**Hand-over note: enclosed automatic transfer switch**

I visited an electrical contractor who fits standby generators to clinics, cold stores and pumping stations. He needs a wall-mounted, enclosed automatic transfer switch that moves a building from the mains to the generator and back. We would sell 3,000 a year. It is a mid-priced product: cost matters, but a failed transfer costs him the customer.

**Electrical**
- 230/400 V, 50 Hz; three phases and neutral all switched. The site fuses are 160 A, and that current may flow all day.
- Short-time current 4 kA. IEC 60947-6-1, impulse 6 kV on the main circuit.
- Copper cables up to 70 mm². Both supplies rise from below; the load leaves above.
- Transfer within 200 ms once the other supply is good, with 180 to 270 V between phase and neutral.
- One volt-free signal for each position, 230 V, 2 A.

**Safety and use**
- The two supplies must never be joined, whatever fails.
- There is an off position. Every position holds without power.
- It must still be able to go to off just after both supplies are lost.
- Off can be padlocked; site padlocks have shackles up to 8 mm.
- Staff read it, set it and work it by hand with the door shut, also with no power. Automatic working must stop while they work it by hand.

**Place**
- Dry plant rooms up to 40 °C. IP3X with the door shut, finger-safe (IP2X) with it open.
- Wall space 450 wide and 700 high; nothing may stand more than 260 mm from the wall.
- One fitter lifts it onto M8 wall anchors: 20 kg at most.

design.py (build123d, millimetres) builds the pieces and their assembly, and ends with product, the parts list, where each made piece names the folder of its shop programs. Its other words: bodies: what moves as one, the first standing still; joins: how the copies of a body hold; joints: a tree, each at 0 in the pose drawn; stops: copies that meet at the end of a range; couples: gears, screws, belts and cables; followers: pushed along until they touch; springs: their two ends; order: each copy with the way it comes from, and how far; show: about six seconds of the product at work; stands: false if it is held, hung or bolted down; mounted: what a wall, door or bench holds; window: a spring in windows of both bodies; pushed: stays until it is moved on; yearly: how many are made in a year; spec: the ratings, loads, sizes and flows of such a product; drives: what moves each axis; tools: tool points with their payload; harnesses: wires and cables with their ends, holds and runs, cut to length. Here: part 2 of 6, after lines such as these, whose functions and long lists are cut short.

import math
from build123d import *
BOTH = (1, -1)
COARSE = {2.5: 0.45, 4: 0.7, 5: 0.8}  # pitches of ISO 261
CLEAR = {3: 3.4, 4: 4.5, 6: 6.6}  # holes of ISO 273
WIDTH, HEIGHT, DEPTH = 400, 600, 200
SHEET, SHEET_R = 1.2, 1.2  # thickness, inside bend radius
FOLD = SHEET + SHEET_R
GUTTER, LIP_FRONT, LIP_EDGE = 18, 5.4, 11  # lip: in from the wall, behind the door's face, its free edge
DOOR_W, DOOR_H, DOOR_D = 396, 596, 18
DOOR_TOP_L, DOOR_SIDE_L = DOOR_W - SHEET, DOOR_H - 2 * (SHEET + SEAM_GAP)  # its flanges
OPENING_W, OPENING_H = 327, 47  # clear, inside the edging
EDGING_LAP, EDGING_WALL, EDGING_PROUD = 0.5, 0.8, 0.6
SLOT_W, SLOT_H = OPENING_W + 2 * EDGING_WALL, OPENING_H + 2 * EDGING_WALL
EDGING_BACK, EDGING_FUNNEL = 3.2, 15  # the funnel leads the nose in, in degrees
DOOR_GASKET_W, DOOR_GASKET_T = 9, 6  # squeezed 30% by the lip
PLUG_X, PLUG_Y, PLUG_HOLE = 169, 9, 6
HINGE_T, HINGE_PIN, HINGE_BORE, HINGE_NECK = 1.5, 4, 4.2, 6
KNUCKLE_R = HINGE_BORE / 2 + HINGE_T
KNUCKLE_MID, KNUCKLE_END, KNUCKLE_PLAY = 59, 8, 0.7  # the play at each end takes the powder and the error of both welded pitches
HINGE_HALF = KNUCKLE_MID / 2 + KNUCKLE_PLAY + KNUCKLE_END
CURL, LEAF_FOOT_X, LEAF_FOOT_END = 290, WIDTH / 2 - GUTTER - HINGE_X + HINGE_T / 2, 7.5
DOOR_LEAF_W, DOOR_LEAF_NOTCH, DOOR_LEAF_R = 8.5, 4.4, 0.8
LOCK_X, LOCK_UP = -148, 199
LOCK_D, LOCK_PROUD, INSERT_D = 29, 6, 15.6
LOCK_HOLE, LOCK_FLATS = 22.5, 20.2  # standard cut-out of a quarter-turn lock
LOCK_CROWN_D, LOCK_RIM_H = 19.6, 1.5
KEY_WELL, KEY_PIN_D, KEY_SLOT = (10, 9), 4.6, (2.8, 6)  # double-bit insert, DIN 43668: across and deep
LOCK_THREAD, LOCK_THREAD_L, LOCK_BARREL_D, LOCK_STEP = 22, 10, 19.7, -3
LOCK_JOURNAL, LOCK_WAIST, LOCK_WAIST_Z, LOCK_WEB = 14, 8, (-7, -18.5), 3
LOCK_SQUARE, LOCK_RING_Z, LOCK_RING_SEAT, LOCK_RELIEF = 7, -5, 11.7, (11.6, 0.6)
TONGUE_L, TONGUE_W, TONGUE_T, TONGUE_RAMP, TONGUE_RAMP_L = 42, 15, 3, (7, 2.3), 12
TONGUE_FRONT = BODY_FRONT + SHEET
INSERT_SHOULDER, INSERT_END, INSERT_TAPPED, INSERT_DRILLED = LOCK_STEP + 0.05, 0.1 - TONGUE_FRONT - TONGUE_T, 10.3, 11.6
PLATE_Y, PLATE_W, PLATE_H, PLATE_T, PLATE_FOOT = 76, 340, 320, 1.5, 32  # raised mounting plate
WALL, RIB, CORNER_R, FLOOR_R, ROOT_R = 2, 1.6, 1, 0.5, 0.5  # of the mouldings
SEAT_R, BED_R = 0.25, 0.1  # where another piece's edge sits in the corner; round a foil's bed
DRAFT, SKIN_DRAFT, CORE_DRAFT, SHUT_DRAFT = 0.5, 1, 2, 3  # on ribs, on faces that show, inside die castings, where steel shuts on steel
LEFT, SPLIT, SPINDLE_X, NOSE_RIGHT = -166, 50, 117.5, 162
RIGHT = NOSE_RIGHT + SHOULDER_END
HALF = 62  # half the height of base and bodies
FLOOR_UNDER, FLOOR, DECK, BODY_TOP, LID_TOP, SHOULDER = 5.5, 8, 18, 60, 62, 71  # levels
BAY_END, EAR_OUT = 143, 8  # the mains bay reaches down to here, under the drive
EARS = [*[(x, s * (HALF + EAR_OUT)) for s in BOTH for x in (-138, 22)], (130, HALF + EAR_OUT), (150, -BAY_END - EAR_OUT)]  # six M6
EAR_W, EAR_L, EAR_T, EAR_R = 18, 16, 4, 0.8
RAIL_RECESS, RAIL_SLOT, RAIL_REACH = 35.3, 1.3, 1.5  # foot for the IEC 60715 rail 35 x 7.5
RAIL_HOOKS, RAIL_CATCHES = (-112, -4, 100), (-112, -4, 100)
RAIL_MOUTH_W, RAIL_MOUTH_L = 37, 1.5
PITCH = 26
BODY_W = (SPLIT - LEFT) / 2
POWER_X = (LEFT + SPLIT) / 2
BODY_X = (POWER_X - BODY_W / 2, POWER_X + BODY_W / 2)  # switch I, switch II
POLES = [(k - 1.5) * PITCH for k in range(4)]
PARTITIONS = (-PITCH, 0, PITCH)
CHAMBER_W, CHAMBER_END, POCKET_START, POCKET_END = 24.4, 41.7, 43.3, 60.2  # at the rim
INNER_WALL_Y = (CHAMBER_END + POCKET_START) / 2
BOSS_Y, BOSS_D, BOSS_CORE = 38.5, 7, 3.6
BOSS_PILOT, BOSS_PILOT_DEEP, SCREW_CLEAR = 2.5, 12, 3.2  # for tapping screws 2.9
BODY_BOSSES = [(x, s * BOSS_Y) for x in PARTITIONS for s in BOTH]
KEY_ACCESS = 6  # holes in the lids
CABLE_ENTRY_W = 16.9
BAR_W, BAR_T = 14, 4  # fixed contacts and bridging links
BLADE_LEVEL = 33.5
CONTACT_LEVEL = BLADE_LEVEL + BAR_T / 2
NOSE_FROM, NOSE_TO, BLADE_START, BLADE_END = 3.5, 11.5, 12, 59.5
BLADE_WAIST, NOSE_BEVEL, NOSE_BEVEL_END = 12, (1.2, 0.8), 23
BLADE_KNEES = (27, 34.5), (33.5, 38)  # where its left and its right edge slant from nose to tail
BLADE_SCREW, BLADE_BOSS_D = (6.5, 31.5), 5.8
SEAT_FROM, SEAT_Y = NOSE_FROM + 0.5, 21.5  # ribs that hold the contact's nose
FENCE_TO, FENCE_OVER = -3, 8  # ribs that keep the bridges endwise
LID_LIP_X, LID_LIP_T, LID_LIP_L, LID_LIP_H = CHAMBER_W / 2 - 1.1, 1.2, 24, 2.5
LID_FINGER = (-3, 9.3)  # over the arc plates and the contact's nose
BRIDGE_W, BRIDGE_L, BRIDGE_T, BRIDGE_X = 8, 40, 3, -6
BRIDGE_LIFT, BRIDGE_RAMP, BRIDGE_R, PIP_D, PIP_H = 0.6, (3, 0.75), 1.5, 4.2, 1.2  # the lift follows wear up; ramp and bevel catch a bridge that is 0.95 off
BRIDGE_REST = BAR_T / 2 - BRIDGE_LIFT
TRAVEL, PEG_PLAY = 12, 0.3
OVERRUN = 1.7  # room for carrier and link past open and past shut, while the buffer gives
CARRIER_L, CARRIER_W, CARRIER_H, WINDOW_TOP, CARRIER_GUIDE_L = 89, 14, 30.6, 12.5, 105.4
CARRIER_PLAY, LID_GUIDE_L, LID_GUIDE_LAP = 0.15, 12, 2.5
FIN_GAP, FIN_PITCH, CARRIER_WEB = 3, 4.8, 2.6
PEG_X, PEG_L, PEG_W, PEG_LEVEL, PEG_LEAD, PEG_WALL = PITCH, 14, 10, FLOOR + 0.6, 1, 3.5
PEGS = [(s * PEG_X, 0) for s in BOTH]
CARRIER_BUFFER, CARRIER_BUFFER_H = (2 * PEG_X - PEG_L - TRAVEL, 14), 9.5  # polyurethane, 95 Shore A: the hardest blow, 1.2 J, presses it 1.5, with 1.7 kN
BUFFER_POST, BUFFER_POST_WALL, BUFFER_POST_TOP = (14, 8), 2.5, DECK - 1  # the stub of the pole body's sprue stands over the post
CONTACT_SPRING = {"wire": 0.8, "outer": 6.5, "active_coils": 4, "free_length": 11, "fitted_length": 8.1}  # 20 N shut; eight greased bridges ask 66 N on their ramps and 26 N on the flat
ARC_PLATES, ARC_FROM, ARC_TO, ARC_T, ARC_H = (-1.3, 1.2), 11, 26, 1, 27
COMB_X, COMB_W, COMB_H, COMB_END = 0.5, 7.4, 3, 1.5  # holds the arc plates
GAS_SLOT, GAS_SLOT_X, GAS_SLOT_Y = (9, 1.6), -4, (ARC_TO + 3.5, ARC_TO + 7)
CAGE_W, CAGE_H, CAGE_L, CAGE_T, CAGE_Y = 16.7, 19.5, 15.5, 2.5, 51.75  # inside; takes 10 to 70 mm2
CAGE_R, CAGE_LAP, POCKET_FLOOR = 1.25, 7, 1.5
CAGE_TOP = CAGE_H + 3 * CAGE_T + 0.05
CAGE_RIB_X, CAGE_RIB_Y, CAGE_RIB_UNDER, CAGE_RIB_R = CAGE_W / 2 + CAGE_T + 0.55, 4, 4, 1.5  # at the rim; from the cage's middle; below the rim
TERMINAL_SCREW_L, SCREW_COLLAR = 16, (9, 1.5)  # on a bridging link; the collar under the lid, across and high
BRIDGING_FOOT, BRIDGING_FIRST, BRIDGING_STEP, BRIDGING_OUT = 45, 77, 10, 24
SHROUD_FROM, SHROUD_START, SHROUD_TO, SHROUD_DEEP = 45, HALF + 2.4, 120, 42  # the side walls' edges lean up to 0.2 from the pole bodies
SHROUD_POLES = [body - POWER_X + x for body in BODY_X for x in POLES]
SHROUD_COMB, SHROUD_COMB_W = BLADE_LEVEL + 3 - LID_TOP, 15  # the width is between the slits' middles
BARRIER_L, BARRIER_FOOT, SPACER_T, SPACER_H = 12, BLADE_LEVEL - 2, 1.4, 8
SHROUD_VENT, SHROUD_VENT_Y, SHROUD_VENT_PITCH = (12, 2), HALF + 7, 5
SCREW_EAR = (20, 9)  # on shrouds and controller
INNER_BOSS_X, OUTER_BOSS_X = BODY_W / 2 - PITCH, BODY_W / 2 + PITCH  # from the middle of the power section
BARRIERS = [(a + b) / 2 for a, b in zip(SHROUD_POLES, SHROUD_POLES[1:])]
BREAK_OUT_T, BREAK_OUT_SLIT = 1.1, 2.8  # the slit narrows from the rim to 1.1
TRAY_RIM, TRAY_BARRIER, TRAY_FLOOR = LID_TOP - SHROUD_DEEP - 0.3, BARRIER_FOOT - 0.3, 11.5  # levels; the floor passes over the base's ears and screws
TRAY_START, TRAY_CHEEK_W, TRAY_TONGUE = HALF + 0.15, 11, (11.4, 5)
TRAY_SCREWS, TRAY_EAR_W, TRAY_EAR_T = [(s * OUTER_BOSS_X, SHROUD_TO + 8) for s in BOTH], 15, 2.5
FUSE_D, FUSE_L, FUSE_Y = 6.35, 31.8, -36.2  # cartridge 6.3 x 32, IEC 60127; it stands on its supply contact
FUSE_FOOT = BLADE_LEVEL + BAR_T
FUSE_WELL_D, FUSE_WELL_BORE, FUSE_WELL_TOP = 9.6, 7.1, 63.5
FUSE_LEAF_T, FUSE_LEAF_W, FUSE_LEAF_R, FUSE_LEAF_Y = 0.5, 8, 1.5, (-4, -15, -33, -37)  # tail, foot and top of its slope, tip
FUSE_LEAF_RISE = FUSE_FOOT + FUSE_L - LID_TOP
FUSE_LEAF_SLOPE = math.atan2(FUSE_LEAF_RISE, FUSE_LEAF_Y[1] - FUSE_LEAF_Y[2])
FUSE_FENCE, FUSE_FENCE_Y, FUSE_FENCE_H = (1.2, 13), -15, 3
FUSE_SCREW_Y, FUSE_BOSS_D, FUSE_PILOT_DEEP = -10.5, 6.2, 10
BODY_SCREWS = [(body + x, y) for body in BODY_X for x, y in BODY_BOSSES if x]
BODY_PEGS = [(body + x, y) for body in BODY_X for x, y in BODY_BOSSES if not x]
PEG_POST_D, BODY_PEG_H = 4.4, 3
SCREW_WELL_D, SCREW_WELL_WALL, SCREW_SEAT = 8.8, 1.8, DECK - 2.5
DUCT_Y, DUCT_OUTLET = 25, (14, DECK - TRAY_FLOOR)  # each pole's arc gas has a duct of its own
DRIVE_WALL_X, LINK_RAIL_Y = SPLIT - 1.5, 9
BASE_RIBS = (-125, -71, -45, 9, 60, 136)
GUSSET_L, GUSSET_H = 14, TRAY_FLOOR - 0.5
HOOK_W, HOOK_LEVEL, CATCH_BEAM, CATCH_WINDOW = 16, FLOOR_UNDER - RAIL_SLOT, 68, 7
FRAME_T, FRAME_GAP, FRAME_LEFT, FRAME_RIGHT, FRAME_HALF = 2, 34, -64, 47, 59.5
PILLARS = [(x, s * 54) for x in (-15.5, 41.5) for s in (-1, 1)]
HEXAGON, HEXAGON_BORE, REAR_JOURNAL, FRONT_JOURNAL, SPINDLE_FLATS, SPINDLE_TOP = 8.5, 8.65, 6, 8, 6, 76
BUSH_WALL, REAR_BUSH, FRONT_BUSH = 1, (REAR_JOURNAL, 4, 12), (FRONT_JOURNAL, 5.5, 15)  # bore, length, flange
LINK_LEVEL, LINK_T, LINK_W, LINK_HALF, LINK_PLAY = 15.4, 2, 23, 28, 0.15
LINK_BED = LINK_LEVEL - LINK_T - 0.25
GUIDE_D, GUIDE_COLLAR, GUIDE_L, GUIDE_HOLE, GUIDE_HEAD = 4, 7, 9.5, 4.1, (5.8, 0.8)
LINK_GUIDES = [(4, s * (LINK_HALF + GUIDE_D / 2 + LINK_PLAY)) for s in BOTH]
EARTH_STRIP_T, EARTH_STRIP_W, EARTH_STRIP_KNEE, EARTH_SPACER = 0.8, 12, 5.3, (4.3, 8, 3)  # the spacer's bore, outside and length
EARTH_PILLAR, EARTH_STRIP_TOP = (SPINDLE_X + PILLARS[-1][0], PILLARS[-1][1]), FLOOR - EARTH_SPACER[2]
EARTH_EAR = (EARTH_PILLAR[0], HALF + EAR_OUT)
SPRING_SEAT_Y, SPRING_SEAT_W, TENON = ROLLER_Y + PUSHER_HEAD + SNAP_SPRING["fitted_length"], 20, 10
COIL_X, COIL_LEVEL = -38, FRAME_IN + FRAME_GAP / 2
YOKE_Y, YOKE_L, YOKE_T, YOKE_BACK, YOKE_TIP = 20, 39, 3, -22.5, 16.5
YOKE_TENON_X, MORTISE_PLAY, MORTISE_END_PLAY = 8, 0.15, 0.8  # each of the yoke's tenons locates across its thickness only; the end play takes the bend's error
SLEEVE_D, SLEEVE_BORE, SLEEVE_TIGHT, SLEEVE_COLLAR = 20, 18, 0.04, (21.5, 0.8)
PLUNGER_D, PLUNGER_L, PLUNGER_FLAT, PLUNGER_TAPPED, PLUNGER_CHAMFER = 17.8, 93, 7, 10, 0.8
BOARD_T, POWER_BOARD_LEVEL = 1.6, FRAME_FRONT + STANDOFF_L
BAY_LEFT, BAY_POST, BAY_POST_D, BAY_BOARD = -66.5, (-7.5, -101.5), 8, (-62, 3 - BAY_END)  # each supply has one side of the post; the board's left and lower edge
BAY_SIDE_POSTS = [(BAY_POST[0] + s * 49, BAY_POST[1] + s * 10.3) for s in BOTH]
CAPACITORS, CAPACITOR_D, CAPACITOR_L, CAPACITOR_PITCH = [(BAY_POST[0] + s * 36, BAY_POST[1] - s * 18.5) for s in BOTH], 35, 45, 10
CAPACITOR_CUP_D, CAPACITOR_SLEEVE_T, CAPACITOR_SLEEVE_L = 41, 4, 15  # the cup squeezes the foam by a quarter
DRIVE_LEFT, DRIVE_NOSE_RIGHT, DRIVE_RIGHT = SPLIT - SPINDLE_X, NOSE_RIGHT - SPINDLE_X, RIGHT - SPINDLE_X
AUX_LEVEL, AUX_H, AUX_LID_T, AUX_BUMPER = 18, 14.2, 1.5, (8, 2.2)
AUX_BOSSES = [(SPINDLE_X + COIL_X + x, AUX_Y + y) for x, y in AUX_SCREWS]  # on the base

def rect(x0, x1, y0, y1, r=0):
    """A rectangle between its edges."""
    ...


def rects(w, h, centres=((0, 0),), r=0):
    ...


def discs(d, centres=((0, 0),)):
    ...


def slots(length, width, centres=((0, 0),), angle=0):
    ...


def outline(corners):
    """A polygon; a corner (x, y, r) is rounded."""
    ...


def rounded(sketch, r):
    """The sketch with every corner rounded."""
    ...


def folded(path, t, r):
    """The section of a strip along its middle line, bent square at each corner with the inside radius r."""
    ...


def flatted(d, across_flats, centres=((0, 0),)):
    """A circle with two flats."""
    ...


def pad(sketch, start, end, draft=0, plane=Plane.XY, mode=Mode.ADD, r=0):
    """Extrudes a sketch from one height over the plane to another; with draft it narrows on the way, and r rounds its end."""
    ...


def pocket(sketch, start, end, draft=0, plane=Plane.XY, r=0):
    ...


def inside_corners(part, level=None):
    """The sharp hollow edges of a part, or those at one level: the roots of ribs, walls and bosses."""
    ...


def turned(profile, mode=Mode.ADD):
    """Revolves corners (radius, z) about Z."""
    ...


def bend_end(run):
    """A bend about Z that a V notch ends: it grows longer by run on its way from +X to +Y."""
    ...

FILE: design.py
def make_door():
    """Its corners close to a seam, which is welded and ground."""
    x, y = (DOOR_W - SHEET) / 2, (DOOR_H - SHEET) / 2
    corner = (DOOR_W / 2 - FOLD, DOOR_H / 2 - FOLD, -FOLD)
    with BuildPart() as corners:
        add(bend_end(DOOR_SIDE_L / 2 - corner[1]).moved(Plane(corner, x_dir=(0, 0, 1), z_dir=(0, 1, 0)).location))
        add(bend_end(DOOR_TOP_L / 2 - corner[0]).moved(Plane((-corner[0], *corner[1:]), x_dir=(0, 0, 1), z_dir=(-1, 0, 0)).location))
        mirror(about=Plane.YZ)
        mirror(about=Plane.XZ)
    with BuildPart() as door:
        pad(folded([(-x, -DOOR_D), (-x, -SHEET / 2), (x, -SHEET / 2), (x, -DOOR_D)], SHEET, SHEET_R), FOLD - DOOR_H / 2, DOOR_H / 2 - FOLD, plane=Plane.XZ)
        pad(folded([(-y, -DOOR_D), (-y, -SHEET / 2), (y, -SHEET / 2), (y, -DOOR_D)], SHEET, SHEET_R), FOLD - DOOR_W / 2, DOOR_W / 2 - FOLD, plane=Plane.YZ)
        pad(rects(SHEET, DOOR_SIDE_L, [(-x, 0), (x, 0)]), -FOLD, -DOOR_D)
        pad(rects(DOOR_TOP_L, SHEET, [(0, -y), (0, y)]), -FOLD, -DOOR_D)
        add(corners.part)
        pocket(rects(SLOT_W, SLOT_H), 0, -SHEET)
        pocket(flatted(LOCK_HOLE, LOCK_FLATS, [(LOCK_X, s * LOCK_UP) for s in BOTH]), 0, -SHEET)
        pocket(discs(PLUG_HOLE, [(s * PLUG_X, -PLUG_Y) for s in BOTH]), 0, -DOOR_H, plane=Plane.XZ)  # it hangs by these for coating
    return door.part


def make_door_gasket():
    inset = (GUTTER + SHEET + LIP_EDGE - DOOR_GASKET_W) / 2  # centred on the lip
    with BuildPart() as gasket:
        pad(rects(WIDTH - 2 * inset, HEIGHT - 2 * inset, r=6), 0, DOOR_GASKET_T)
        pocket(rects(WIDTH - 2 * (inset + DOOR_GASKET_W), HEIGHT - 2 * (inset + DOOR_GASKET_W), r=3), 0, DOOR_GASKET_T)
    return gasket.part


def edging_funnel():
    """Opens from the edging's throat toward the switch"""
    with BuildPart() as funnel:
        pad(rects(OPENING_W, OPENING_H), -SHEET, SHOULDER - PLATE_Y - 1, -EDGING_FUNNEL)
    return funnel.part


def make_slot_edging():
    """Pushed on the slot's edge and bonded; its back bears on the switch's shoulders."""
    with BuildPart() as edging:
        pad(rects(SLOT_W + 2 * EDGING_LAP, SLOT_H + 2 * EDGING_LAP), 0, EDGING_PROUD)
        pad(rects(SLOT_W, SLOT_H), 0, -SHEET)
        pad(rects(SLOT_W + 2 * EDGING_BACK, SLOT_H + 2 * EDGING_BACK, r=2), -SHEET, SHOULDER - PLATE_Y - 0.5)
        pocket(rects(OPENING_W, OPENING_H), EDGING_PROUD, -SHEET)
        add(edging_funnel(), mode=Mode.SUBTRACT)
    return edging.part


def knuckle(start):
    """A curl that leaves its leaf at the angle start."""
    with BuildSketch() as curl:
        Circle(KNUCKLE_R)
        Circle(HINGE_BORE / 2, mode=Mode.SUBTRACT)
        add(outline([(0, 0), (10, 0), (10, -10 * math.tan(math.radians(360 - CURL)))]), rotation=start, mode=Mode.SUBTRACT)
    return curl.sketch


def make_body_leaf():
    """Upright on the hinge's axis; its foot lies on the gutter's wall"""
    leg = HINGE_T / 2 - KNUCKLE_R
    with BuildPart() as leaf:
        pad(knuckle(270), -KNUCKLE_MID / 2, KNUCKLE_MID / 2)
        pad(folded([(0, leg), (LEAF_FOOT_X, leg), (LEAF_FOOT_X, LEAF_FOOT_END)], HINGE_T, HINGE_T), -KNUCKLE_MID / 2, KNUCKLE_MID / 2)
    return leaf.part


def make_door_leaf():
    """Upright on the hinge's axis; it lies inside the door's flange"""
    gap = KNUCKLE_MID / 2 + KNUCKLE_PLAY
    with BuildPart() as leaf:
        pad(knuckle(0), -HINGE_HALF, HINGE_HALF)
        pad(rect(HINGE_BORE / 2, KNUCKLE_R, -DOOR_LEAF_W, 0), -HINGE_HALF, HINGE_HALF)
        pocket(rects(2 * DOOR_LEAF_NOTCH, 2 * gap, r=DOOR_LEAF_R), -DOOR_LEAF_NOTCH, DOOR_LEAF_NOTCH, plane=Plane.YZ)
    return leaf.part


def hinge_pin_profile():
    r, neck, end = HINGE_PIN / 2, HINGE_BORE / 2 + 0.01, -2 * HINGE_HALF - 1.6
    return [(0, 1.5), (2.9, 1.5), (3.25, 1.1), (3.25, 0), (neck, 0), (neck, -HINGE_NECK), (r, -HINGE_NECK - 1), (r, end + 1), (r - 0.5, end), (0, end)]


def make_hinge_pin():
    """Its knurled neck is driven tight into the top knuckle"""
    with BuildPart() as pin:
        turned(hinge_pin_profile())
    return pin.part


def make_lock_housing():
    rear, stop, barrel, screw = 0.2 - TONGUE_FRONT, TONGUE_W / 2 + 0.05, LOCK_BARREL_D / 2, LOCK_THREAD / 2
    head, journal = INSERT_D / 2, LOCK_JOURNAL / 2
    dome = [(LOCK_CROWN_D / 2, LOCK_PROUD, 1), (LOCK_D / 2 - 0.1, LOCK_RIM_H, 1), (LOCK_D / 2, 0)]
    shank = [(screw, 0), (screw, -LOCK_THREAD_L), (barrel + 0.1, -LOCK_THREAD_L - 1, ROOT_R), (barrel, rear)]
    bore = [(journal + 0.23, rear), (journal + 0.07, LOCK_STEP), (head + 0.15, LOCK_STEP), (head + 0.25, LOCK_PROUD)]
    with BuildSketch() as lug:  # ends the quarter turn both ways
        Circle(barrel - SEAT_R - 0.1)
        Circle(stop + 0.25, mode=Mode.SUBTRACT)
        add(rect(-TONGUE_L, stop, -TONGUE_L, stop, stop), mode=Mode.SUBTRACT)
        add(rect(-4.5, screw, -4.5, screw), mode=Mode.INTERSECT)
    with BuildPart() as housing:
        turned(dome + shank + bore)
        for s in BOTH:
            pocket(rect(s * (LOCK_FLATS / 2 - 0.1), s * LOCK_D / 2, -LOCK_D / 2, LOCK_D / 2), 0, rear)
        pad(lug.sketch, rear, rear - TONGUE_T)
        fillet(inside_corners(housing.part), SEAT_R)
    return housing.part


def make_lock_insert():
    """For a double-bit key, DIN 43668."""
    top, r, end, journal, (high, low) = LOCK_PROUD + 0.3, INSERT_D / 2, INSERT_END, LOCK_JOURNAL / 2, LOCK_WAIST_Z
    floor, pin, root = top - KEY_WELL[1], KEY_PIN_D / 2, LOCK_RELIEF[1] - TONGUE_FRONT
    groove = [(journal, LOCK_RING_Z + 1), (LOCK_RING_SEAT / 2, LOCK_RING_Z + 1, 0.3), (LOCK_RING_SEAT / 2, LOCK_RING_Z - 1, 0.3), (journal, LOCK_RING_Z - 1)]
    waist = [(journal, high), (LOCK_WAIST / 2, high - 0.4, 1), (LOCK_WAIST / 2, low + 0.5, 1), (journal, low)]
    with BuildPart() as insert:
        turned([(0, top), (r - 0.16, top, 0.4), (r, INSERT_SHOULDER), (journal, INSERT_SHOULDER), *groove, *waist, (journal, -TONGUE_FRONT), (0, -TONGUE_FRONT)])
        for s in BOTH:  # cored to a web
            web = s * LOCK_WEB / 2
            pocket(outline([(s * journal, high), (web, high - 0.3, 0.6), (web, high - LOCK_WEB + 0.3, 0.6), (s * journal, high - LOCK_WEB)]), -r, r, plane=Plane.YZ)
        pocket(discs(LOCK_RELIEF[0]), -TONGUE_FRONT, root, 10, r=0.3)  # the tongue seats clear of the square's rounded root
        pad(rects(LOCK_SQUARE, LOCK_SQUARE, r=0.6), root, end, SKIN_DRAFT)
        fillet(inside_corners(insert.part, root), 0.4)
        pocket(discs(KEY_WELL[0]), top, floor, 2, r=FLOOR_R)
        pocket(rects(LOCK_D, KEY_SLOT[0]), top, top - KEY_SLOT[1], 2)
        turned([(0, floor - 0.2), (pin + 1.2, floor - 0.2), (pin + 1.2, floor), (pin + 0.3, floor, FLOOR_R), (pin, top), (0, top)])
        pocket(discs(5), end, end + INSERT_TAPPED)  # M5
        pocket(discs(5 - COARSE[5]), end, end + INSERT_DRILLED)
    return insert.part


def make_lock_tongue():
    half = TONGUE_W / 2
    with BuildPart() as tongue:
        pad(outline([(0, half), (-TONGUE_L, half, 4), (-TONGUE_L, -half, 4), (0, -half)]), 0, TONGUE_T)
        pad(discs(TONGUE_W), 0, TONGUE_T)
        pocket(rects(LOCK_SQUARE + 0.1, LOCK_SQUARE + 0.1, r=0.5), 0, TONGUE_T)
        pocket(outline([(half - TONGUE_RAMP[0], TONGUE_T), (half, TONGUE_T), (half, TONGUE_T - TONGUE_RAMP[1])]), -TONGUE_L, TONGUE_RAMP_L - TONGUE_L, plane=Plane.YZ)  # draws the door in
    return tongue.part


# ---------------------------------------------------------------- power section

def at_poles(x, y):
    """A place at each of the eight contacts of a switch."""
    return [(pole + x, s * y) for pole in POLES for s in BOTH]


def rail_recess():
    return rect(LEFT, RIGHT, -RAIL_RECESS / 2 - 0.05, RAIL_RECESS / 2 + 0.05)


def rail_mouths():
    """Where the rail's recess leaves through the end walls; their edges lean for the mould's shut-off."""
    return rects(2 * RAIL_MOUTH_L, RAIL_MOUTH_W, [(LEFT, 0), (RIGHT, 0)], EAR_R)


def earth_strip_bed():
    (x, y), (_, ear) = EARTH_PILLAR, EARTH_EAR
    return rect(x - EARTH_STRIP_W / 2 - 0.3, x + EARTH_STRIP_W / 2 + 0.3, y, ear + EARTH_STRIP_W / 2 + 0.3, 1)


def base_cells():
    """Seen from the front: the drive's bay, the links' channel and the gas ducts, between walls and bosses."""
    channel, deck = LINK_W / 2 + 0.3, (LEFT, DRIVE_WALL_X + RIB / 2)
    with BuildSketch() as cells:
        add(rect(LEFT + WALL, RIGHT - WALL, WALL - HALF, HALF - WALL))
        for s in BOTH:
            add([rect(*deck, s * channel, s * (channel + WALL)), rect(*deck, s * (DUCT_Y - RIB / 2), s * (DUCT_Y + RIB / 2))], mode=Mode.SUBTRACT)
            for places, start in (((POWER_X, DRIVE_WALL_X), channel), ([body + x for body in BODY_X for x in PARTITIONS], DUCT_Y)):
                add(rects(RIB, HALF - start, [(x, s * (HALF + start) / 2) for x in places]), mode=Mode.SUBTRACT)
        add([discs(PEG_POST_D, BODY_PEGS), discs(SCREW_WELL_D + 2 * SCREW_WELL_WALL, BODY_SCREWS)], mode=Mode.SUBTRACT)
    return rounded(cells.sketch, RIB / 2)


def base_underside():
    """The hollows at both sides of the rail's recess, between the ribs."""
    with BuildSketch() as hollows:
        for s in BOTH:
            add(rect(LEFT + WALL, RIGHT - WALL, s * (RAIL_RECESS / 2 + WALL), s * (HALF - WALL)))
            add(slots(2 * (HALF - DUCT_Y), RIB, [(x, s * HALF) for x in BASE_RIBS], 90), mode=Mode.SUBTRACT)
    return rounded(hollows.sketch, CORNER_R)


def base_ear():
    """A seat for a screw, between two gussets."""
    screw, root = EARS[0][1], HALF - WALL / 2
    with BuildPart() as ear:
        pad(rect(-EAR_W / 2, EAR_W / 2, root - WALL, HALF + EAR_L, 1.5), 0, GUSSET_H, DRAFT)
        pocket(outline([(root, GUSSET_H), (root + GUSSET_L, EAR_T + 1), (HALF + EAR_L, EAR_T + 1), (HALF + EAR_L, GUSSET_H)]), -EAR_W, EAR_W, plane=Plane.YZ)
        pocket(rects(EAR_W - 2 * WALL, 2 * EAR_L, [(0, screw)]), GUSSET_H, EAR_T, DRAFT)
        pocket(discs(CLEAR[6], [(0, screw)]), 0, EAR_T, DRAFT)
    return ear.part


def bay_post():
    """Carries the power board, on a patch of the bay's floor."""
    with BuildPart() as post:
        pad(discs(BAY_POST_D + 3 * CORNER_R), WALL / 2, WALL)
        pad(discs(BAY_POST_D), WALL, POWER_BOARD_LEVEL, DRAFT)
        fillet(inside_corners(post.part), CORNER_R)
        pocket(discs(BOSS_PILOT), POWER_BOARD_LEVEL, POWER_BOARD_LEVEL - BOSS_PILOT_DEEP, DRAFT)
    return post.part


def bay_cells():
    """The mains bay, about the spindle, with a cup for the free end of each storage capacitor."""
    with BuildSketch() as cells:
        add(rect(BAY_LEFT + WALL, DRIVE_RIGHT - WALL, WALL - BAY_END, -HALF))
        add(discs(CAPACITOR_CUP_D + 2 * RIB, CAPACITORS), mode=Mode.SUBTRACT)
    return rounded(cells.sketch, RIB / 2) + discs(CAPACITOR_CUP_D, CAPACITORS)


def buffer_posts(inset=0):
    return rects(*[size - 2 * inset for size in BUFFER_POST], [(x, 0) for x in BODY_X], CORNER_R)


def make_switch_base():
    """A ribbed tray under both switches and the drive, with a channel for the links and a bay for the mains parts"""
    rail, rails_end, ear = RAIL_RECESS / 2, DRIVE_WALL_X + RIB / 2, base_ear()
    bay, posts = SPINDLE_X + BAY_LEFT, [(SPINDLE_X + x, y) for x, y in (BAY_POST, *BAY_SIDE_POSTS)]
    with BuildPart() as link_rail:
        foot, edge = RIB / 2 + ROOT_R + 0.1, [(RIB / 2 + 0.05, FLOOR, ROOT_R), (RIB / 2, LINK_BED)]
        edge = [(foot, FLOOR - 1), (foot, FLOOR), *edge]
        pad(outline(edge + [(-c[0], *c[1:]) for c in edge[::-1]]), LEFT + WALL / 2, rails_end, plane=Plane.YZ)
        pad(rect(LEFT, rails_end, -HALF, HALF), FLOOR - 1, LINK_BED, SKIN_DRAFT, mode=Mode.INTERSECT)
    with BuildPart() as hooks:  # fixed above, on spring beams below
        for s, places in ((1, RAIL_HOOKS), (-1, RAIL_CATCHES)):
            root, tip = s * (rail + 0.5), s * (rail - RAIL_REACH)
            for x in places:
                pad(outline([(root, HOOK_LEVEL), (tip, HOOK_LEVEL), (tip, HOOK_LEVEL - 0.8), (root, 0.2)]), x - HOOK_W / 2, x + HOOK_W / 2, plane=Plane.YZ)
    with BuildPart() as base:
        # tray, its ears, and the posts of the auxiliary block
        pad(rect(LEFT - 0.15, RIGHT + 0.15, -HALF - 0.15, HALF + 0.15, 1.5), 0, DECK, DRAFT)
        pad(rect(bay - 0.15, RIGHT + 0.15, -BAY_END - 0.15, 0, 1.5), 0, DECK, DRAFT)
        add([ear.moved(Pos(x, y - math.copysign(HALF + EAR_OUT, y)) * Rot(0, 0, 0 if y > 0 else 180)) for x, y in EARS])
        for x, y in AUX_BOSSES:
            pad(rect(x - WALL / 2, x + WALL / 2, HALF - WALL / 2, y), 0, DECK - 1, DRAFT)
        pad(discs(BOSS_D, AUX_BOSSES), 0, AUX_LEVEL, DRAFT)
        fillet(inside_corners(base.part), EAR_R)
        pocket(discs(BOSS_PILOT, AUX_BOSSES), AUX_LEVEL, FLOOR, DRAFT)
        pocket(discs(BOSS_CORE, AUX_BOSSES), 0, FLOOR, DRAFT)
        # underside: ribs, the earth strip's bed, the rail's recess, and the screws of pole bodies and drive
        pocket(base_underside(), 0, FLOOR_UNDER, DRAFT, r=FLOOR_R)
        pocket(earth_strip_bed(), 0, EARTH_STRIP_T, SHUT_DRAFT, r=SEAT_R)
        pocket(rail_recess(), 0, FLOOR_UNDER, DRAFT, r=SEAT_R)
        pocket(rail_mouths(), 0, FLOOR_UNDER, SHUT_DRAFT, r=SEAT_R)
        pocket(discs(SCREW_WELL_D, BODY_SCREWS), FLOOR_UNDER, SCREW_SEAT, DRAFT, r=SEAT_R)
        pocket(discs(CLEAR[4], BODY_SCREWS + [(SPINDLE_X + x, y) for x, y in PILLARS[:-1]]), FLOOR_UNDER, DECK)
        pocket(discs(EARTH_SPACER[1] + 0.3, [EARTH_PILLAR]), FLOOR_UNDER, FLOOR)
        # front: cells, the rails that the links slide on, pegs for the pole bodies, room for the drive's bush, rivet heads and plunger
        pad(discs(BOSS_CORE - 0.1, BODY_PEGS), DECK, DECK + BODY_PEG_H, SHUT_DRAFT)
        pocket(rects(DUCT_OUTLET[0], 3 * WALL, [(body + x, y) for body in BODY_X for x, y in at_poles(0, HALF - WALL / 2)]), DECK, DECK - DUCT_OUTLET[1], SHUT_DRAFT, r=CORNER_R)
        pocket(discs(REAR_JOURNAL + 4 * BUSH_WALL, [(SPINDLE_X, 0)]), FLOOR, FLOOR - 1.3, SHUT_DRAFT, r=FLOOR_R)
        pocket(discs(GUIDE_HEAD[0] + 1, [(SPINDLE_X + x, y) for x, y in LINK_GUIDES]), FLOOR, FLOOR - GUIDE_HEAD[1] - 0.3, SHUT_DRAFT, r=FLOOR_R)
        pocket(rects(PLUNGER_D, 3 * WALL, [(SPINDLE_X + COIL_X, s * (HALF - WALL / 2)) for s in BOTH]), DECK, COIL_LEVEL - SLEEVE_COLLAR[0] / 2 - 1, SHUT_DRAFT, r=CORNER_R)
        pocket(rects(HOOK_W + WALL, 2 * RAIL_REACH, [(x, rail - RAIL_REACH) for x in RAIL_HOOKS]), FLOOR_UNDER, FLOOR)
        pocket(rects(CATCH_BEAM, CATCH_WINDOW, [(x, -rail - WALL / 2) for x in RAIL_CATCHES], CORNER_R), FLOOR, FLOOR_UNDER, SHUT_DRAFT)
        pocket(base_cells(), DECK, FLOOR, DRAFT, r=FLOOR_R)
        add([hooks.part, *[link_rail.part.moved(Pos(0, s * LINK_RAIL_Y)) for s in BOTH]])
        pad(buffer_posts(), FLOOR, BUFFER_POST_TOP, DRAFT, r=FLOOR_R)
        pocket(buffer_posts(BUFFER_POST_WALL), FLOOR_UNDER, BUFFER_POST_TOP - BUFFER_POST_WALL, DRAFT, r=FLOOR_R)
        # mains bay
        pocket(bay_cells().moved(Pos(SPINDLE_X, 0)), DECK, WALL, DRAFT, r=FLOOR_R)
        add([bay_post().moved(Pos(*post)) for post in posts])
        pocket(discs(BAY_POST_D / 2, posts), 0, POWER_BOARD_LEVEL - BOSS_PILOT_DEEP, DRAFT)
    return base.part


def make_frame_earth_strip():
    """Bonds the drive's frame, and with it the key socket, to the mounting plate; no plastic lies under its screws. The origin lies under its frame screw"""
    ear, half, low, high = EARTH_PILLAR[1] - EARTH_EAR[1], EARTH_STRIP_W / 2, EARTH_STRIP_T / 2, EARTH_STRIP_TOP - EARTH_STRIP_T / 2
    with BuildPart() as strip:
        pad(folded([(half, high), (-EARTH_STRIP_KNEE, high), (-EARTH_STRIP_KNEE, low), (ear - half, low)], EARTH_STRIP_T, EARTH_STRIP_T), -half, half, plane=Plane.YZ)
        ends = strip.edges().filter_by(Axis.Z).group_by(Axis.Y)
        fillet(ends[0] + ends[-1], half / 2)
        pocket(discs(CLEAR[4]), 0, FLOOR_UNDER)
        pocket(discs(CLEAR[6], [(0, ear)]), 0, FLOOR_UNDER)
    return strip.part


def cable_entries():
    """At the rim; they narrow to 14.5 at the bridging links and 12.9 at the sill."""
    return rects(CABLE_ENTRY_W, 5 * WALL, at_poles(0, HALF))


def arc_chamber(x):
    """The room of the pole at x: between partitions and screw bosses, and round the ribs and bosses that fence the bridges and seat the contacts."""
    top, seat = BODY_TOP - DECK, BLADE_LEVEL - DECK
    ribs = [(s * SEAT_Y - RIB / 2, s * SEAT_Y + RIB / 2) for s in BOTH]
    screws = [(BLADE_SCREW[0], s * BLADE_SCREW[1]) for s in BOTH]
    with BuildSketch() as rim:
        add(rects(CHAMBER_W, 2 * CHAMBER_END))
        add(slots(2 * BOSS_D, BOSS_D, [(u - x, y + math.copysign(BOSS_D / 2, y)) for u, y in BODY_BOSSES], 90), mode=Mode.SUBTRACT)
    with BuildSketch() as fenced:
        add(rim.sketch)
        add([rect(-PITCH, FENCE_TO, *rib, ROOT_R) for rib in ribs], mode=Mode.SUBTRACT)
    with BuildSketch() as floor:
        add(fenced.sketch)
        add([rect(SEAT_FROM, PITCH, *rib, ROOT_R) for rib in ribs], mode=Mode.SUBTRACT)
        add([discs(BLADE_BOSS_D, screws), rects(PITCH, RIB, [(u + PITCH / 2, y) for u, y in screws])], mode=Mode.SUBTRACT)
    with BuildPart() as chamber:
        for plan, level in ((rim, seat + FENCE_OVER), (fenced, seat), (floor, WALL)):
            pad(rounded(plan.sketch, CORNER_R), top, level, DRAFT, r=FLOOR_R)
    return chamber.part


def terminal_pocket():
    """Its ribs guide the cage and take the screw's torque."""
    top, room = BODY_TOP - DECK, rects(CHAMBER_W, POCKET_END - POCKET_START, r=CORNER_R)
    with BuildSketch() as ribbed:
        add(room)
        add(discs(2 * CAGE_RIB_R, [(k * (CAGE_RIB_X + CAGE_RIB_R), s * CAGE_RIB_Y) for k in BOTH for s in BOTH]), mode=Mode.SUBTRACT)
    with BuildPart() as hollow:
        pad(rounded(ribbed.sketch, CORNER_R), top, POCKET_FLOOR, DRAFT, r=SEAT_R)
        pad(room, top, top - CAGE_RIB_UNDER, DRAFT, r=SEAT_R)
    return hollow.part


def arc_comb():
    """Holds the arc plates of one break, on a patch of the floor."""
    length = ARC_TO - ARC_FROM
    with BuildPart() as comb:
        pad(rects(COMB_W + WALL, length + 2 * COMB_END + WALL, [(COMB_X, 0)]), WALL / 2, WALL)
        pad(rects(COMB_W, length + 2 * COMB_END, [(COMB_X, 0)]), WALL, WALL + COMB_H, DRAFT)
        fillet(inside_corners(comb.part), ROOT_R)
        pocket(rects(ARC_T + 0.15, length + 0.15, [(x, 0) for x in ARC_PLATES]), WALL + COMB_H, WALL, DRAFT)
    return comb.part

def make_pole_body():
    """Four chambers with a terminal pocket at each end"""
    top, seat, hollow, comb = BODY_TOP - DECK, BLADE_LEVEL - DECK, terminal_pocket(), arc_comb()
    chambers = [arc_chamber(x).moved(Pos(x, 0)) for x in POLES]
    with BuildPart() as body:
        pad(rects(BODY_W, 2 * HALF, r=1.5), top, 0, DRAFT)
        pocket(discs(BOSS_PILOT, BODY_BOSSES), top, top - BOSS_PILOT_DEEP, DRAFT)
        pocket(discs(BOSS_CORE, BODY_BOSSES), 0, top - BOSS_PILOT_DEEP, DRAFT)
        pocket(rects(CARRIER_GUIDE_L, CARRIER_W + 1.1, r=CORNER_R), top, WALL, DRAFT, r=FLOOR_R)  # the carrier's guide
        pocket(rects(BLADE_WAIST + 0.7, 2 * WALL, at_poles(0, INNER_WALL_Y)), top, seat, DRAFT, r=SEAT_R)
        pocket(cable_entries(), top, POCKET_FLOOR + CAGE_T, SHUT_DRAFT, r=CORNER_R)
        pocket(rects(PEG_L + TRAVEL + 2 * OVERRUN + 1.4, PEG_W + 0.7, PEGS, 0.6), WALL, 0, SKIN_DRAFT)
        pocket(slots(*GAS_SLOT, [place for y in GAS_SLOT_Y for place in at_poles(GAS_SLOT_X, y)]), WALL, 0, SKIN_DRAFT)
        add(chambers, mode=Mode.SUBTRACT)
        pocket(discs(BOSS_PILOT, at_poles(*BLADE_SCREW)), seat, seat - BOSS_PILOT_DEEP, DRAFT)
        with Locations(*at_poles(0, CAGE_Y)):
            add(hollow, mode=Mode.SUBTRACT)
        with Locations(*at_poles(0, (ARC_FROM + ARC_TO) / 2)):
            add(comb)
    return body.part


def lid_fingers():
    """What hangs over one contact, on a patch of the lid."""
    blade, arc_plates = BLADE_LEVEL + BAR_T - BODY_TOP, DECK + WALL + ARC_H - BODY_TOP
    with BuildPart() as fingers:
        pad(rect(-CHAMBER_W / 2, CHAMBER_W / 2, 1, HALF - 0.13), 0, WALL / 2)
        for y, length in ((SEAT_Y, LID_LIP_L), (CAGE_Y, CAGE_L - 1)):  # lips beside each wall locate the lid and lengthen the way from pole to pole
            pad(rects(LID_LIP_T, length, [(k * LID_LIP_X, y) for k in BOTH]), 0, -LID_LIP_H, SKIN_DRAFT)
        pad(rect(*LID_FINGER, SEAT_Y - WALL / 2, SEAT_Y + WALL / 2), 0, blade, DRAFT)
        pocket(rect(-PITCH / 2, SEAT_FROM + 0.5, ARC_FROM, ARC_TO), blade, arc_plates + 0.1, DRAFT, r=CORNER_R)
        pad(rects(BLADE_WAIST - 0.2, WALL - 0.1, [(0, INNER_WALL_Y)]), 0, blade, DRAFT)
        pad(discs(SCREW_COLLAR[0], [(0, CAGE_Y)]), 0, -SCREW_COLLAR[1], SKIN_DRAFT)  # the screw backs against it and pushes the cage open
        pad(rects(BAR_W, RIB, [(0, HALF - 1.5)]), 0, blade + BAR_T + 0.3, DRAFT)
        fillet(inside_corners(fingers.part), ROOT_R)
    return fingers.part


def fuse_well():
    """Shuts a control fuse off from the arc; beside it a blind boss for its contact's screw, and two fences that hold the contact straight and the leads off it. On a patch of the lid."""
    top, well = LID_TOP - BODY_TOP, discs(FUSE_WELL_D, [(0, FUSE_Y)])
    with BuildPart() as holder:
        pad(rect(-FUSE_WELL_D, FUSE_WELL_D, FUSE_Y - FUSE_WELL_D, FUSE_SCREW_Y + FUSE_BOSS_D), 0, top)
        pad(well, 0, FUSE_FOOT + 0.1 - BODY_TOP, DRAFT)
        pad(rect(-FUSE_WELL_BORE / 2, FUSE_WELL_BORE / 2, -INNER_WALL_Y, FUSE_Y), 0, FUSE_FOOT + 0.1 - BODY_TOP, DRAFT)
        pad(well, top, FUSE_WELL_TOP - BODY_TOP, SKIN_DRAFT)
        pad(discs(FUSE_BOSS_D, [(0, FUSE_SCREW_Y)]), 0, top - FUSE_PILOT_DEEP - RIB, DRAFT, r=CORNER_R)
        pad(rects(*FUSE_FENCE, [(s * (FUSE_LEAF_W + FUSE_FENCE[0] + 0.6) / 2, FUSE_FENCE_Y) for s in BOTH]), top, top + FUSE_FENCE_H, SKIN_DRAFT)
        fillet(inside_corners(holder.part), SEAT_R)
    return holder.part


def make_pole_lid():
    """Its fingers steady the contacts, hold the arc plates down and close the carrier's guide"""
    fingers, well, carrier = lid_fingers(), fuse_well(), CONTACT_LEVEL + CARRIER_H / 2 - BODY_TOP
    with BuildPart() as lid:
        pad(rects(BODY_W - 0.2, 2 * HALF - 0.2, r=1.4), 0, LID_TOP - BODY_TOP, SKIN_DRAFT)
        pad(rects(WALL - 0.2, CARRIER_W + 0.8, [(x, 0) for x in PARTITIONS]), 0, carrier + 0.2, DRAFT)
        pad(rects(LID_GUIDE_L, RIB, at_poles(0, (CARRIER_W + RIB) / 2 + CARRIER_PLAY)), 0, carrier - LID_GUIDE_LAP, DRAFT)  # keep the carrier from rolling
        fillet(inside_corners(lid.part), ROOT_R)
        with Locations(*[(x, 0) for x in POLES]):
            add([fingers, fingers.mirror(Plane.XZ), well])
        pocket(discs(KEY_ACCESS, at_poles(0, CAGE_Y)), -SCREW_COLLAR[1], WALL)  # for the 4 mm key; the screws stay captive
        pocket(discs(SCREW_CLEAR, BODY_BOSSES), 0, WALL)
        pocket(discs(FUSE_WELL_BORE, [(x, FUSE_Y) for x in POLES]), FUSE_WELL_TOP - BODY_TOP, FUSE_FOOT - BODY_TOP, DRAFT)
        pocket(discs(BOSS_PILOT, [(x, FUSE_SCREW_Y) for x in POLES]), WALL, WALL - FUSE_PILOT_DEEP, DRAFT)
    return lid.part


def make_fuse_contact():
    """A long leaf, which the control fuse lifts by 2.1: it presses with 4.3 N, and with 2.7 to 7 N on a fuse 0.8 short or long. The sensing lead is
    soldered to its tail. The origin lies on the lid, over the pole's middle"""
    (tail, foot, top, tip), t, r, rise = FUSE_LEAF_Y, FUSE_LEAF_T, FUSE_LEAF_R, FUSE_LEAF_RISE
    shift = t * math.tan(FUSE_LEAF_SLOPE / 2)
    side = outline([(tail, 0), (foot, 0, r + t), (top, rise, r), (tip, rise), (tip, rise + t), (top + shift, rise + t, r + t), (foot + shift, t, r), (tail, t)])
    with BuildPart() as leaf:
        pad(side, -FUSE_LEAF_W / 2, FUSE_LEAF_W / 2, plane=Plane.YZ)
        pocket(discs(3, [(0, FUSE_SCREW_Y)]), 0, t)
    return leaf.part


def make_contact_carrier():
    """A bar with two windows for each pole; its two pegs reach through the floor, where the link drives their outer faces and the buffer stops their inner ones"""
    half, sill, roof = BRIDGE_W / 2 + 0.3, BRIDGE_REST - 0.06, WINDOW_TOP + 0.06
    window = outline([(-half, sill, 0.3), (half, sill, 0.3), (half, roof, CORNER_R), (-half, roof, CORNER_R)])
    with BuildSketch() as windows:
        with Locations(*[(x, 0) for x in POLES]):
            add([window, window.rotate(Axis.Z, 180)])
    peg = [(PEG_L / 2, PEG_LEVEL - CONTACT_LEVEL, PEG_LEAD), (PEG_L / 2, 0.1 - CARRIER_H / 2, CORNER_R), (PEG_L / 2 + 3, 0.1 - CARRIER_H / 2), (PEG_L / 2 + 3, -WINDOW_TOP - 1)]
    gaps = rects(FIN_GAP, 2 * WINDOW_TOP, [(x + k * FIN_PITCH, 0) for x in PARTITIONS for k in (-1, 0, 1)], 0.8)
    cores = [rect(x + PEG_WALL - PEG_L / 2, x - PEG_WALL + PEG_L / 2, LINK_LEVEL + WALL / 2 - CONTACT_LEVEL, -CARRIER_H / 2, CORNER_R)
             + rect(x + PEG_WALL - PEG_L / 2, x - PEG_WALL + PEG_L / 2, PEG_LEVEL + WALL - CONTACT_LEVEL, LINK_LEVEL - WALL / 2 - CONTACT_LEVEL, CORNER_R) for x, _ in PEGS]  # a rib stays where the link bears
    with BuildPart() as carrier:
        for s in BOTH:
            pad(rects(CARRIER_L, CARRIER_H, r=0.6), 0, s * CARRIER_W / 2, DRAFT, Plane.XZ)
            for x, _ in PEGS:
                pad(outline([(x + k * c[0], *c[1:]) for k in BOTH for c in peg[::k]]), 0, s * PEG_W / 2, DRAFT, Plane.XZ)
            pocket(windows.sketch, s * CARRIER_W / 2, 0, DRAFT, Plane.XZ)
            pocket(gaps, s * CARRIER_W / 2, s * CARRIER_WEB / 2, SKIN_DRAFT, Plane.XZ, FLOOR_R)  # fins between the poles
            for core in cores:
                pocket(core, s * PEG_W / 2, s * CARRIER_WEB / 2, SKIN_DRAFT, Plane.XZ, FLOOR_R)
        for s in BOTH:
            pad(discs(PIP_D, [(x, 0) for x in POLES]), s * (WINDOW_TOP + 0.5), s * (WINDOW_TOP - PIP_H))  # seats of the springs
    return carrier.part


def make_carrier_buffer():
    """Sits on a post of the base between the carrier's pegs, and stops carrier and link at open and at shut"""
    with BuildPart() as buffer:
        pad(rects(*CARRIER_BUFFER, r=WALL), 0, CARRIER_BUFFER_H)
        pocket(rects(*BUFFER_POST, r=CORNER_R), 0, CARRIER_BUFFER_H)
    return buffer.part


def contact_blank():
    half, (left, right) = BAR_W / 2, BLADE_KNEES
    with BuildSketch() as blank:
        add(outline([(NOSE_FROM, BLADE_START), (NOSE_TO, BLADE_START, 1), (NOSE_TO, right[0], 2), (half, right[1], 2), (half, BLADE_END, 1),
                     (-half, BLADE_END, 1), (-half, left[1], 2), (NOSE_FROM, left[0], 2)]))
        add(rects(4, 2.4, [(s * (BLADE_WAIST / 2 + 2), INNER_WALL_Y) for s in BOTH]), mode=Mode.SUBTRACT)  # keyed in the body's wall
        add(discs(SCREW_CLEAR, [BLADE_SCREW]), mode=Mode.SUBTRACT)
    return blank.sketch


def make_fixed_contact():
    """A flat blade, screwed down between its two seats so that a cable cannot rock it; the bridges slide onto its nose"""
    face, (run, drop) = BAR_T / 2, NOSE_BEVEL
    with BuildPart() as contact:
        pad(contact_blank(), -face, face)
        for s in BOTH:
            pocket(outline([(NOSE_FROM, s * (face - drop)), (NOSE_FROM + run, s * face), (NOSE_FROM, s * face)]), -BLADE_START, -NOSE_BEVEL_END, plane=Plane.XZ)
    return contact.part


def make_contact_bridge():
    """Its ramp climbs the contact and takes the arc; shut, it lies on the flat behind, right under its spring"""
    edge, (run, rise) = BRIDGE_W / 2, BRIDGE_RAMP
    with BuildPart() as bridge:
        pad(rects(BRIDGE_W, BRIDGE_L, r=BRIDGE_R), 0, BRIDGE_T)
        pocket(outline([(edge - run, 0), (edge, 0), (edge, rise)]), -BRIDGE_L, BRIDGE_L, plane=Plane.XZ)
    return bridge.part


def coil_spring(sizes):
    with BuildPart() as spring:
        pad(discs(sizes["outer"]), 0, sizes["fitted_length"])
        pocket(discs(sizes["outer"] - 2 * sizes["wire"]), 0, sizes["fitted_length"])
    return spring.part


def make_contact_spring():
    return coil_spring(CONTACT_SPRING)


def make_arc_plate():
    """The bridges pass through its notch"""
    middle, notch = CONTACT_LEVEL - DECK - WALL, BAR_T / 2 + BRIDGE_T + 1
    with BuildPart() as plate:
        pad(rect(0, ARC_TO - ARC_FROM, 0, ARC_H, 0.6), -ARC_T / 2, ARC_T / 2)
        pocket(rect(-5, SEAT_Y - ARC_FROM, middle - notch, middle + notch, 1.5), -ARC_T, ARC_T)
    return plate.part


def make_terminal_cage():
    """The screw stands on the contact and draws the case-hardened cage up against the cable, with 4.8 kN at 5 N m"""
    side, floor = (CAGE_W + CAGE_T) / 2, CAGE_T / 2
    under, over = CAGE_H + 1.5 * CAGE_T, CAGE_TOP - CAGE_T / 2
    with BuildPart() as cage:
        pad(folded([(CAGE_LAP, under), (-side, under), (-side, floor), (side, floor), (side, over), (-CAGE_LAP, over)], CAGE_T, CAGE_R), -CAGE_L / 2, CAGE_L / 2, plane=Plane.XZ)
        pocket(discs(8), CAGE_H, CAGE_TOP)  # M8 through both laps: four hardened turns
    return cage.part


def bridging_reach(pole):
    """From the tips of a link's legs to the middle of its bar."""
    return BRIDGING_FIRST + pole * BRIDGING_STEP + BAR_T / 2 - BRIDGING_FOOT


def bridging_link(pole):
    """Joins like poles of the two switches; each crosses in front of the others' legs"""
    bar = bridging_reach(pole)
    with BuildPart() as link:
        pad(folded([(0, BAR_T / 2), (bar, BAR_T / 2), (bar, BRIDGING_OUT)], BAR_T, BAR_T), -(BODY_W + BAR_W) / 2, (BODY_W + BAR_W) / 2, plane=Plane.YZ)
        pocket(rects(BODY_W - BAR_W, 2 * (BRIDGING_OUT - BAR_W), r=2), 1, -bar - BAR_T, plane=Plane.XZ)
    return link.part


def make_bridging_link_n():
    return bridging_link(0)


def make_bridging_link_l1():
    return bridging_link(1)


def make_bridging_link_l2():
    return bridging_link(2)


def make_bridging_link_l3():
    return bridging_link(3)


def shroud_inside(r=CORNER_R):
    return rect(WALL - BODY_W, BODY_W - WALL, 0, SHROUD_TO - WALL, r)


def shroud_comb():
    """Round each cable way's thin tab: a tapered slit at both sides, and a recess behind."""
    back = SHROUD_TO - BREAK_OUT_T
    with BuildPart() as comb:
        pad(rects(SHROUD_COMB_W, 2 * WALL, [(x, back - WALL) for x in SHROUD_POLES]), -SHROUD_DEEP, SHROUD_COMB, DRAFT)
        pad(rects(BREAK_OUT_SLIT, 3 * WALL, [(x + s * SHROUD_COMB_W / 2, back) for x in SHROUD_POLES for s in BOTH]), -SHROUD_DEEP, SHROUD_COMB, SHUT_DRAFT)
    return comb.part


def shroud_step():
    """Where the shroud lies over the pole bodies."""
    return rect(-2 * BODY_W, 2 * BODY_W, 0, SHROUD_START)


def screw_ears(screws):
    """Tongues that reach from a moulding to its screws; (x, y, side): the side on which the moulding lies."""
    length, wide = SCREW_EAR
    return slots(length, wide, [(x, y + side * (length - wide) / 2) for x, y, side in screws], 90)


def make_terminal_shroud():
    """Covers eight terminals, with a barrier between each two; a cable way stays shut until the installer breaks its tab out"""
    ears = [(s * INNER_BOSS_X, BOSS_Y) for s in BOTH]
    spacers = [BRIDGING_FOOT + bridging_reach(k + 0.5) for k in range(len(POLES) - 1)]
    with BuildPart() as shroud:
        pad(outline([(-BODY_W, SHROUD_FROM, WALL), (BODY_W, SHROUD_FROM, WALL), (BODY_W, SHROUD_TO, WALL + CORNER_R), (-BODY_W, SHROUD_TO, WALL + CORNER_R)]), -SHROUD_DEEP, WALL, DRAFT)
        pocket(shroud_inside(), -SHROUD_DEEP, 0, DRAFT)
        pocket(shroud_step(), -SHROUD_DEEP, 0, SHUT_DRAFT)
        pad(screw_ears([(x, y, 1) for x, y in ears]), 0, WALL, DRAFT)
        fillet(inside_corners(shroud.part).filter_by_position(Axis.Y, 0, HALF), WALL)
        pad(rects(RIB, BARRIER_L, [(x, HALF + 0.3 + BARRIER_L / 2) for x in BARRIERS]), 0, BARRIER_FOOT - LID_TOP, DRAFT)
        pad(rects(2 * BODY_W - WALL, SPACER_T, [(0, y) for y in spacers]), 0, -SPACER_H, DRAFT)  # ribs between the bridging links
        fillet(inside_corners(shroud.part), ROOT_R)
        pocket(discs(SCREW_CLEAR, ears), 0, WALL)
        add(shroud_comb(), mode=Mode.SUBTRACT)
        pocket(slots(*SHROUD_VENT, [(x + k * SHROUD_VENT_PITCH, SHROUD_VENT_Y) for x in SHROUD_POLES for k in (-1, 0, 1)], 90), WALL, 0, SKIN_DRAFT)
    return shroud.part


def tray_underside():
    """The room behind the tray's floor, open toward the base."""
    with BuildPart() as room:
        pad(shroud_inside(RIB), 0, TRAY_FLOOR, SHUT_DRAFT, r=FLOOR_R)
    return room.part


def make_terminal_tray():
    """Closes a shroud's back and gives each pole's arc gas a chute of its own. A tongue of its unbroken floor lies in each duct's outlet,
    the barriers' cheeks lie against the wall between the outlets, and every earthed screw stays outside"""
    floor, ears = TRAY_FLOOR + WALL, [(x, SHROUD_TO) for x, _ in TRAY_SCREWS]
    with BuildSketch() as chutes:
        add(shroud_inside())
        add([rects(RIB, 3 * SHROUD_TO, [(x, 0) for x in BARRIERS]), rects(TRAY_CHEEK_W, 2 * (TRAY_START + WALL), [(x, 0) for x in BARRIERS])], mode=Mode.SUBTRACT)
    with BuildSketch() as rim:  # the shroud's walls stand over it
        add(rects(3 * BODY_W, 3 * SHROUD_TO))
        add(rects(2 * (BODY_W - 2 * WALL), 2 * (SHROUD_TO - WALL - 1.5)), mode=Mode.SUBTRACT)
    with BuildPart() as tray:
        pad(outline([(-BODY_W, TRAY_START, ROOT_R), (BODY_W, TRAY_START, ROOT_R), (BODY_W, SHROUD_TO, WALL + CORNER_R), (-BODY_W, SHROUD_TO, WALL + CORNER_R)]), 0, TRAY_BARRIER, DRAFT)
        pad(slots(2 * (TRAY_SCREWS[0][1] - SHROUD_TO) + TRAY_EAR_W, TRAY_EAR_W, ears, 90), 0, TRAY_EAR_T, DRAFT)
        fillet(inside_corners(tray.part), ROOT_R)
        add(tray_underside(), mode=Mode.SUBTRACT)
        pocket(rounded(chutes.sketch, CORNER_R - 0.1), TRAY_BARRIER, floor, DRAFT, r=FLOOR_R)
        pocket(rim.sketch, TRAY_BARRIER, TRAY_RIM, DRAFT)
        pad(rects(TRAY_TONGUE[0], 2 * TRAY_TONGUE[1], [(x, TRAY_START) for x in SHROUD_POLES], CORNER_R), TRAY_FLOOR, floor, SKIN_DRAFT)
        pocket(discs(CLEAR[6], TRAY_SCREWS), 0, TRAY_EAR_T)
    return tray.part


# ---------------------------------------------------------------- drive

def frame_blank():
    """Outline and mortises, alike in both frame plates"""
    with BuildSketch() as blank:
        add(rect(FRAME_LEFT, FRAME_RIGHT, -FRAME_HALF, FRAME_HALF, 3))
        add(rects(YOKE_T + MORTISE_PLAY, 2 * TENON + MORTISE_END_PLAY, [(COIL_X + YOKE_BACK + YOKE_T / 2, s * (YOKE_Y + YOKE_L / 2)) for s in BOTH]), mode=Mode.SUBTRACT)
        add(rects(TENON + MORTISE_END_PLAY, YOKE_T + MORTISE_PLAY, [(COIL_X + YOKE_TENON_X, s * (YOKE_Y + YOKE_T / 2)) for s in BOTH]), mode=Mode.SUBTRACT)
        add(rects(TENON + MORTISE_PLAY, FRAME_T + MORTISE_PLAY, [(0, s * (SPRING_SEAT_Y + FRAME_T / 2)) for s in BOTH]), mode=Mode.SUBTRACT)
    return blank.sketch
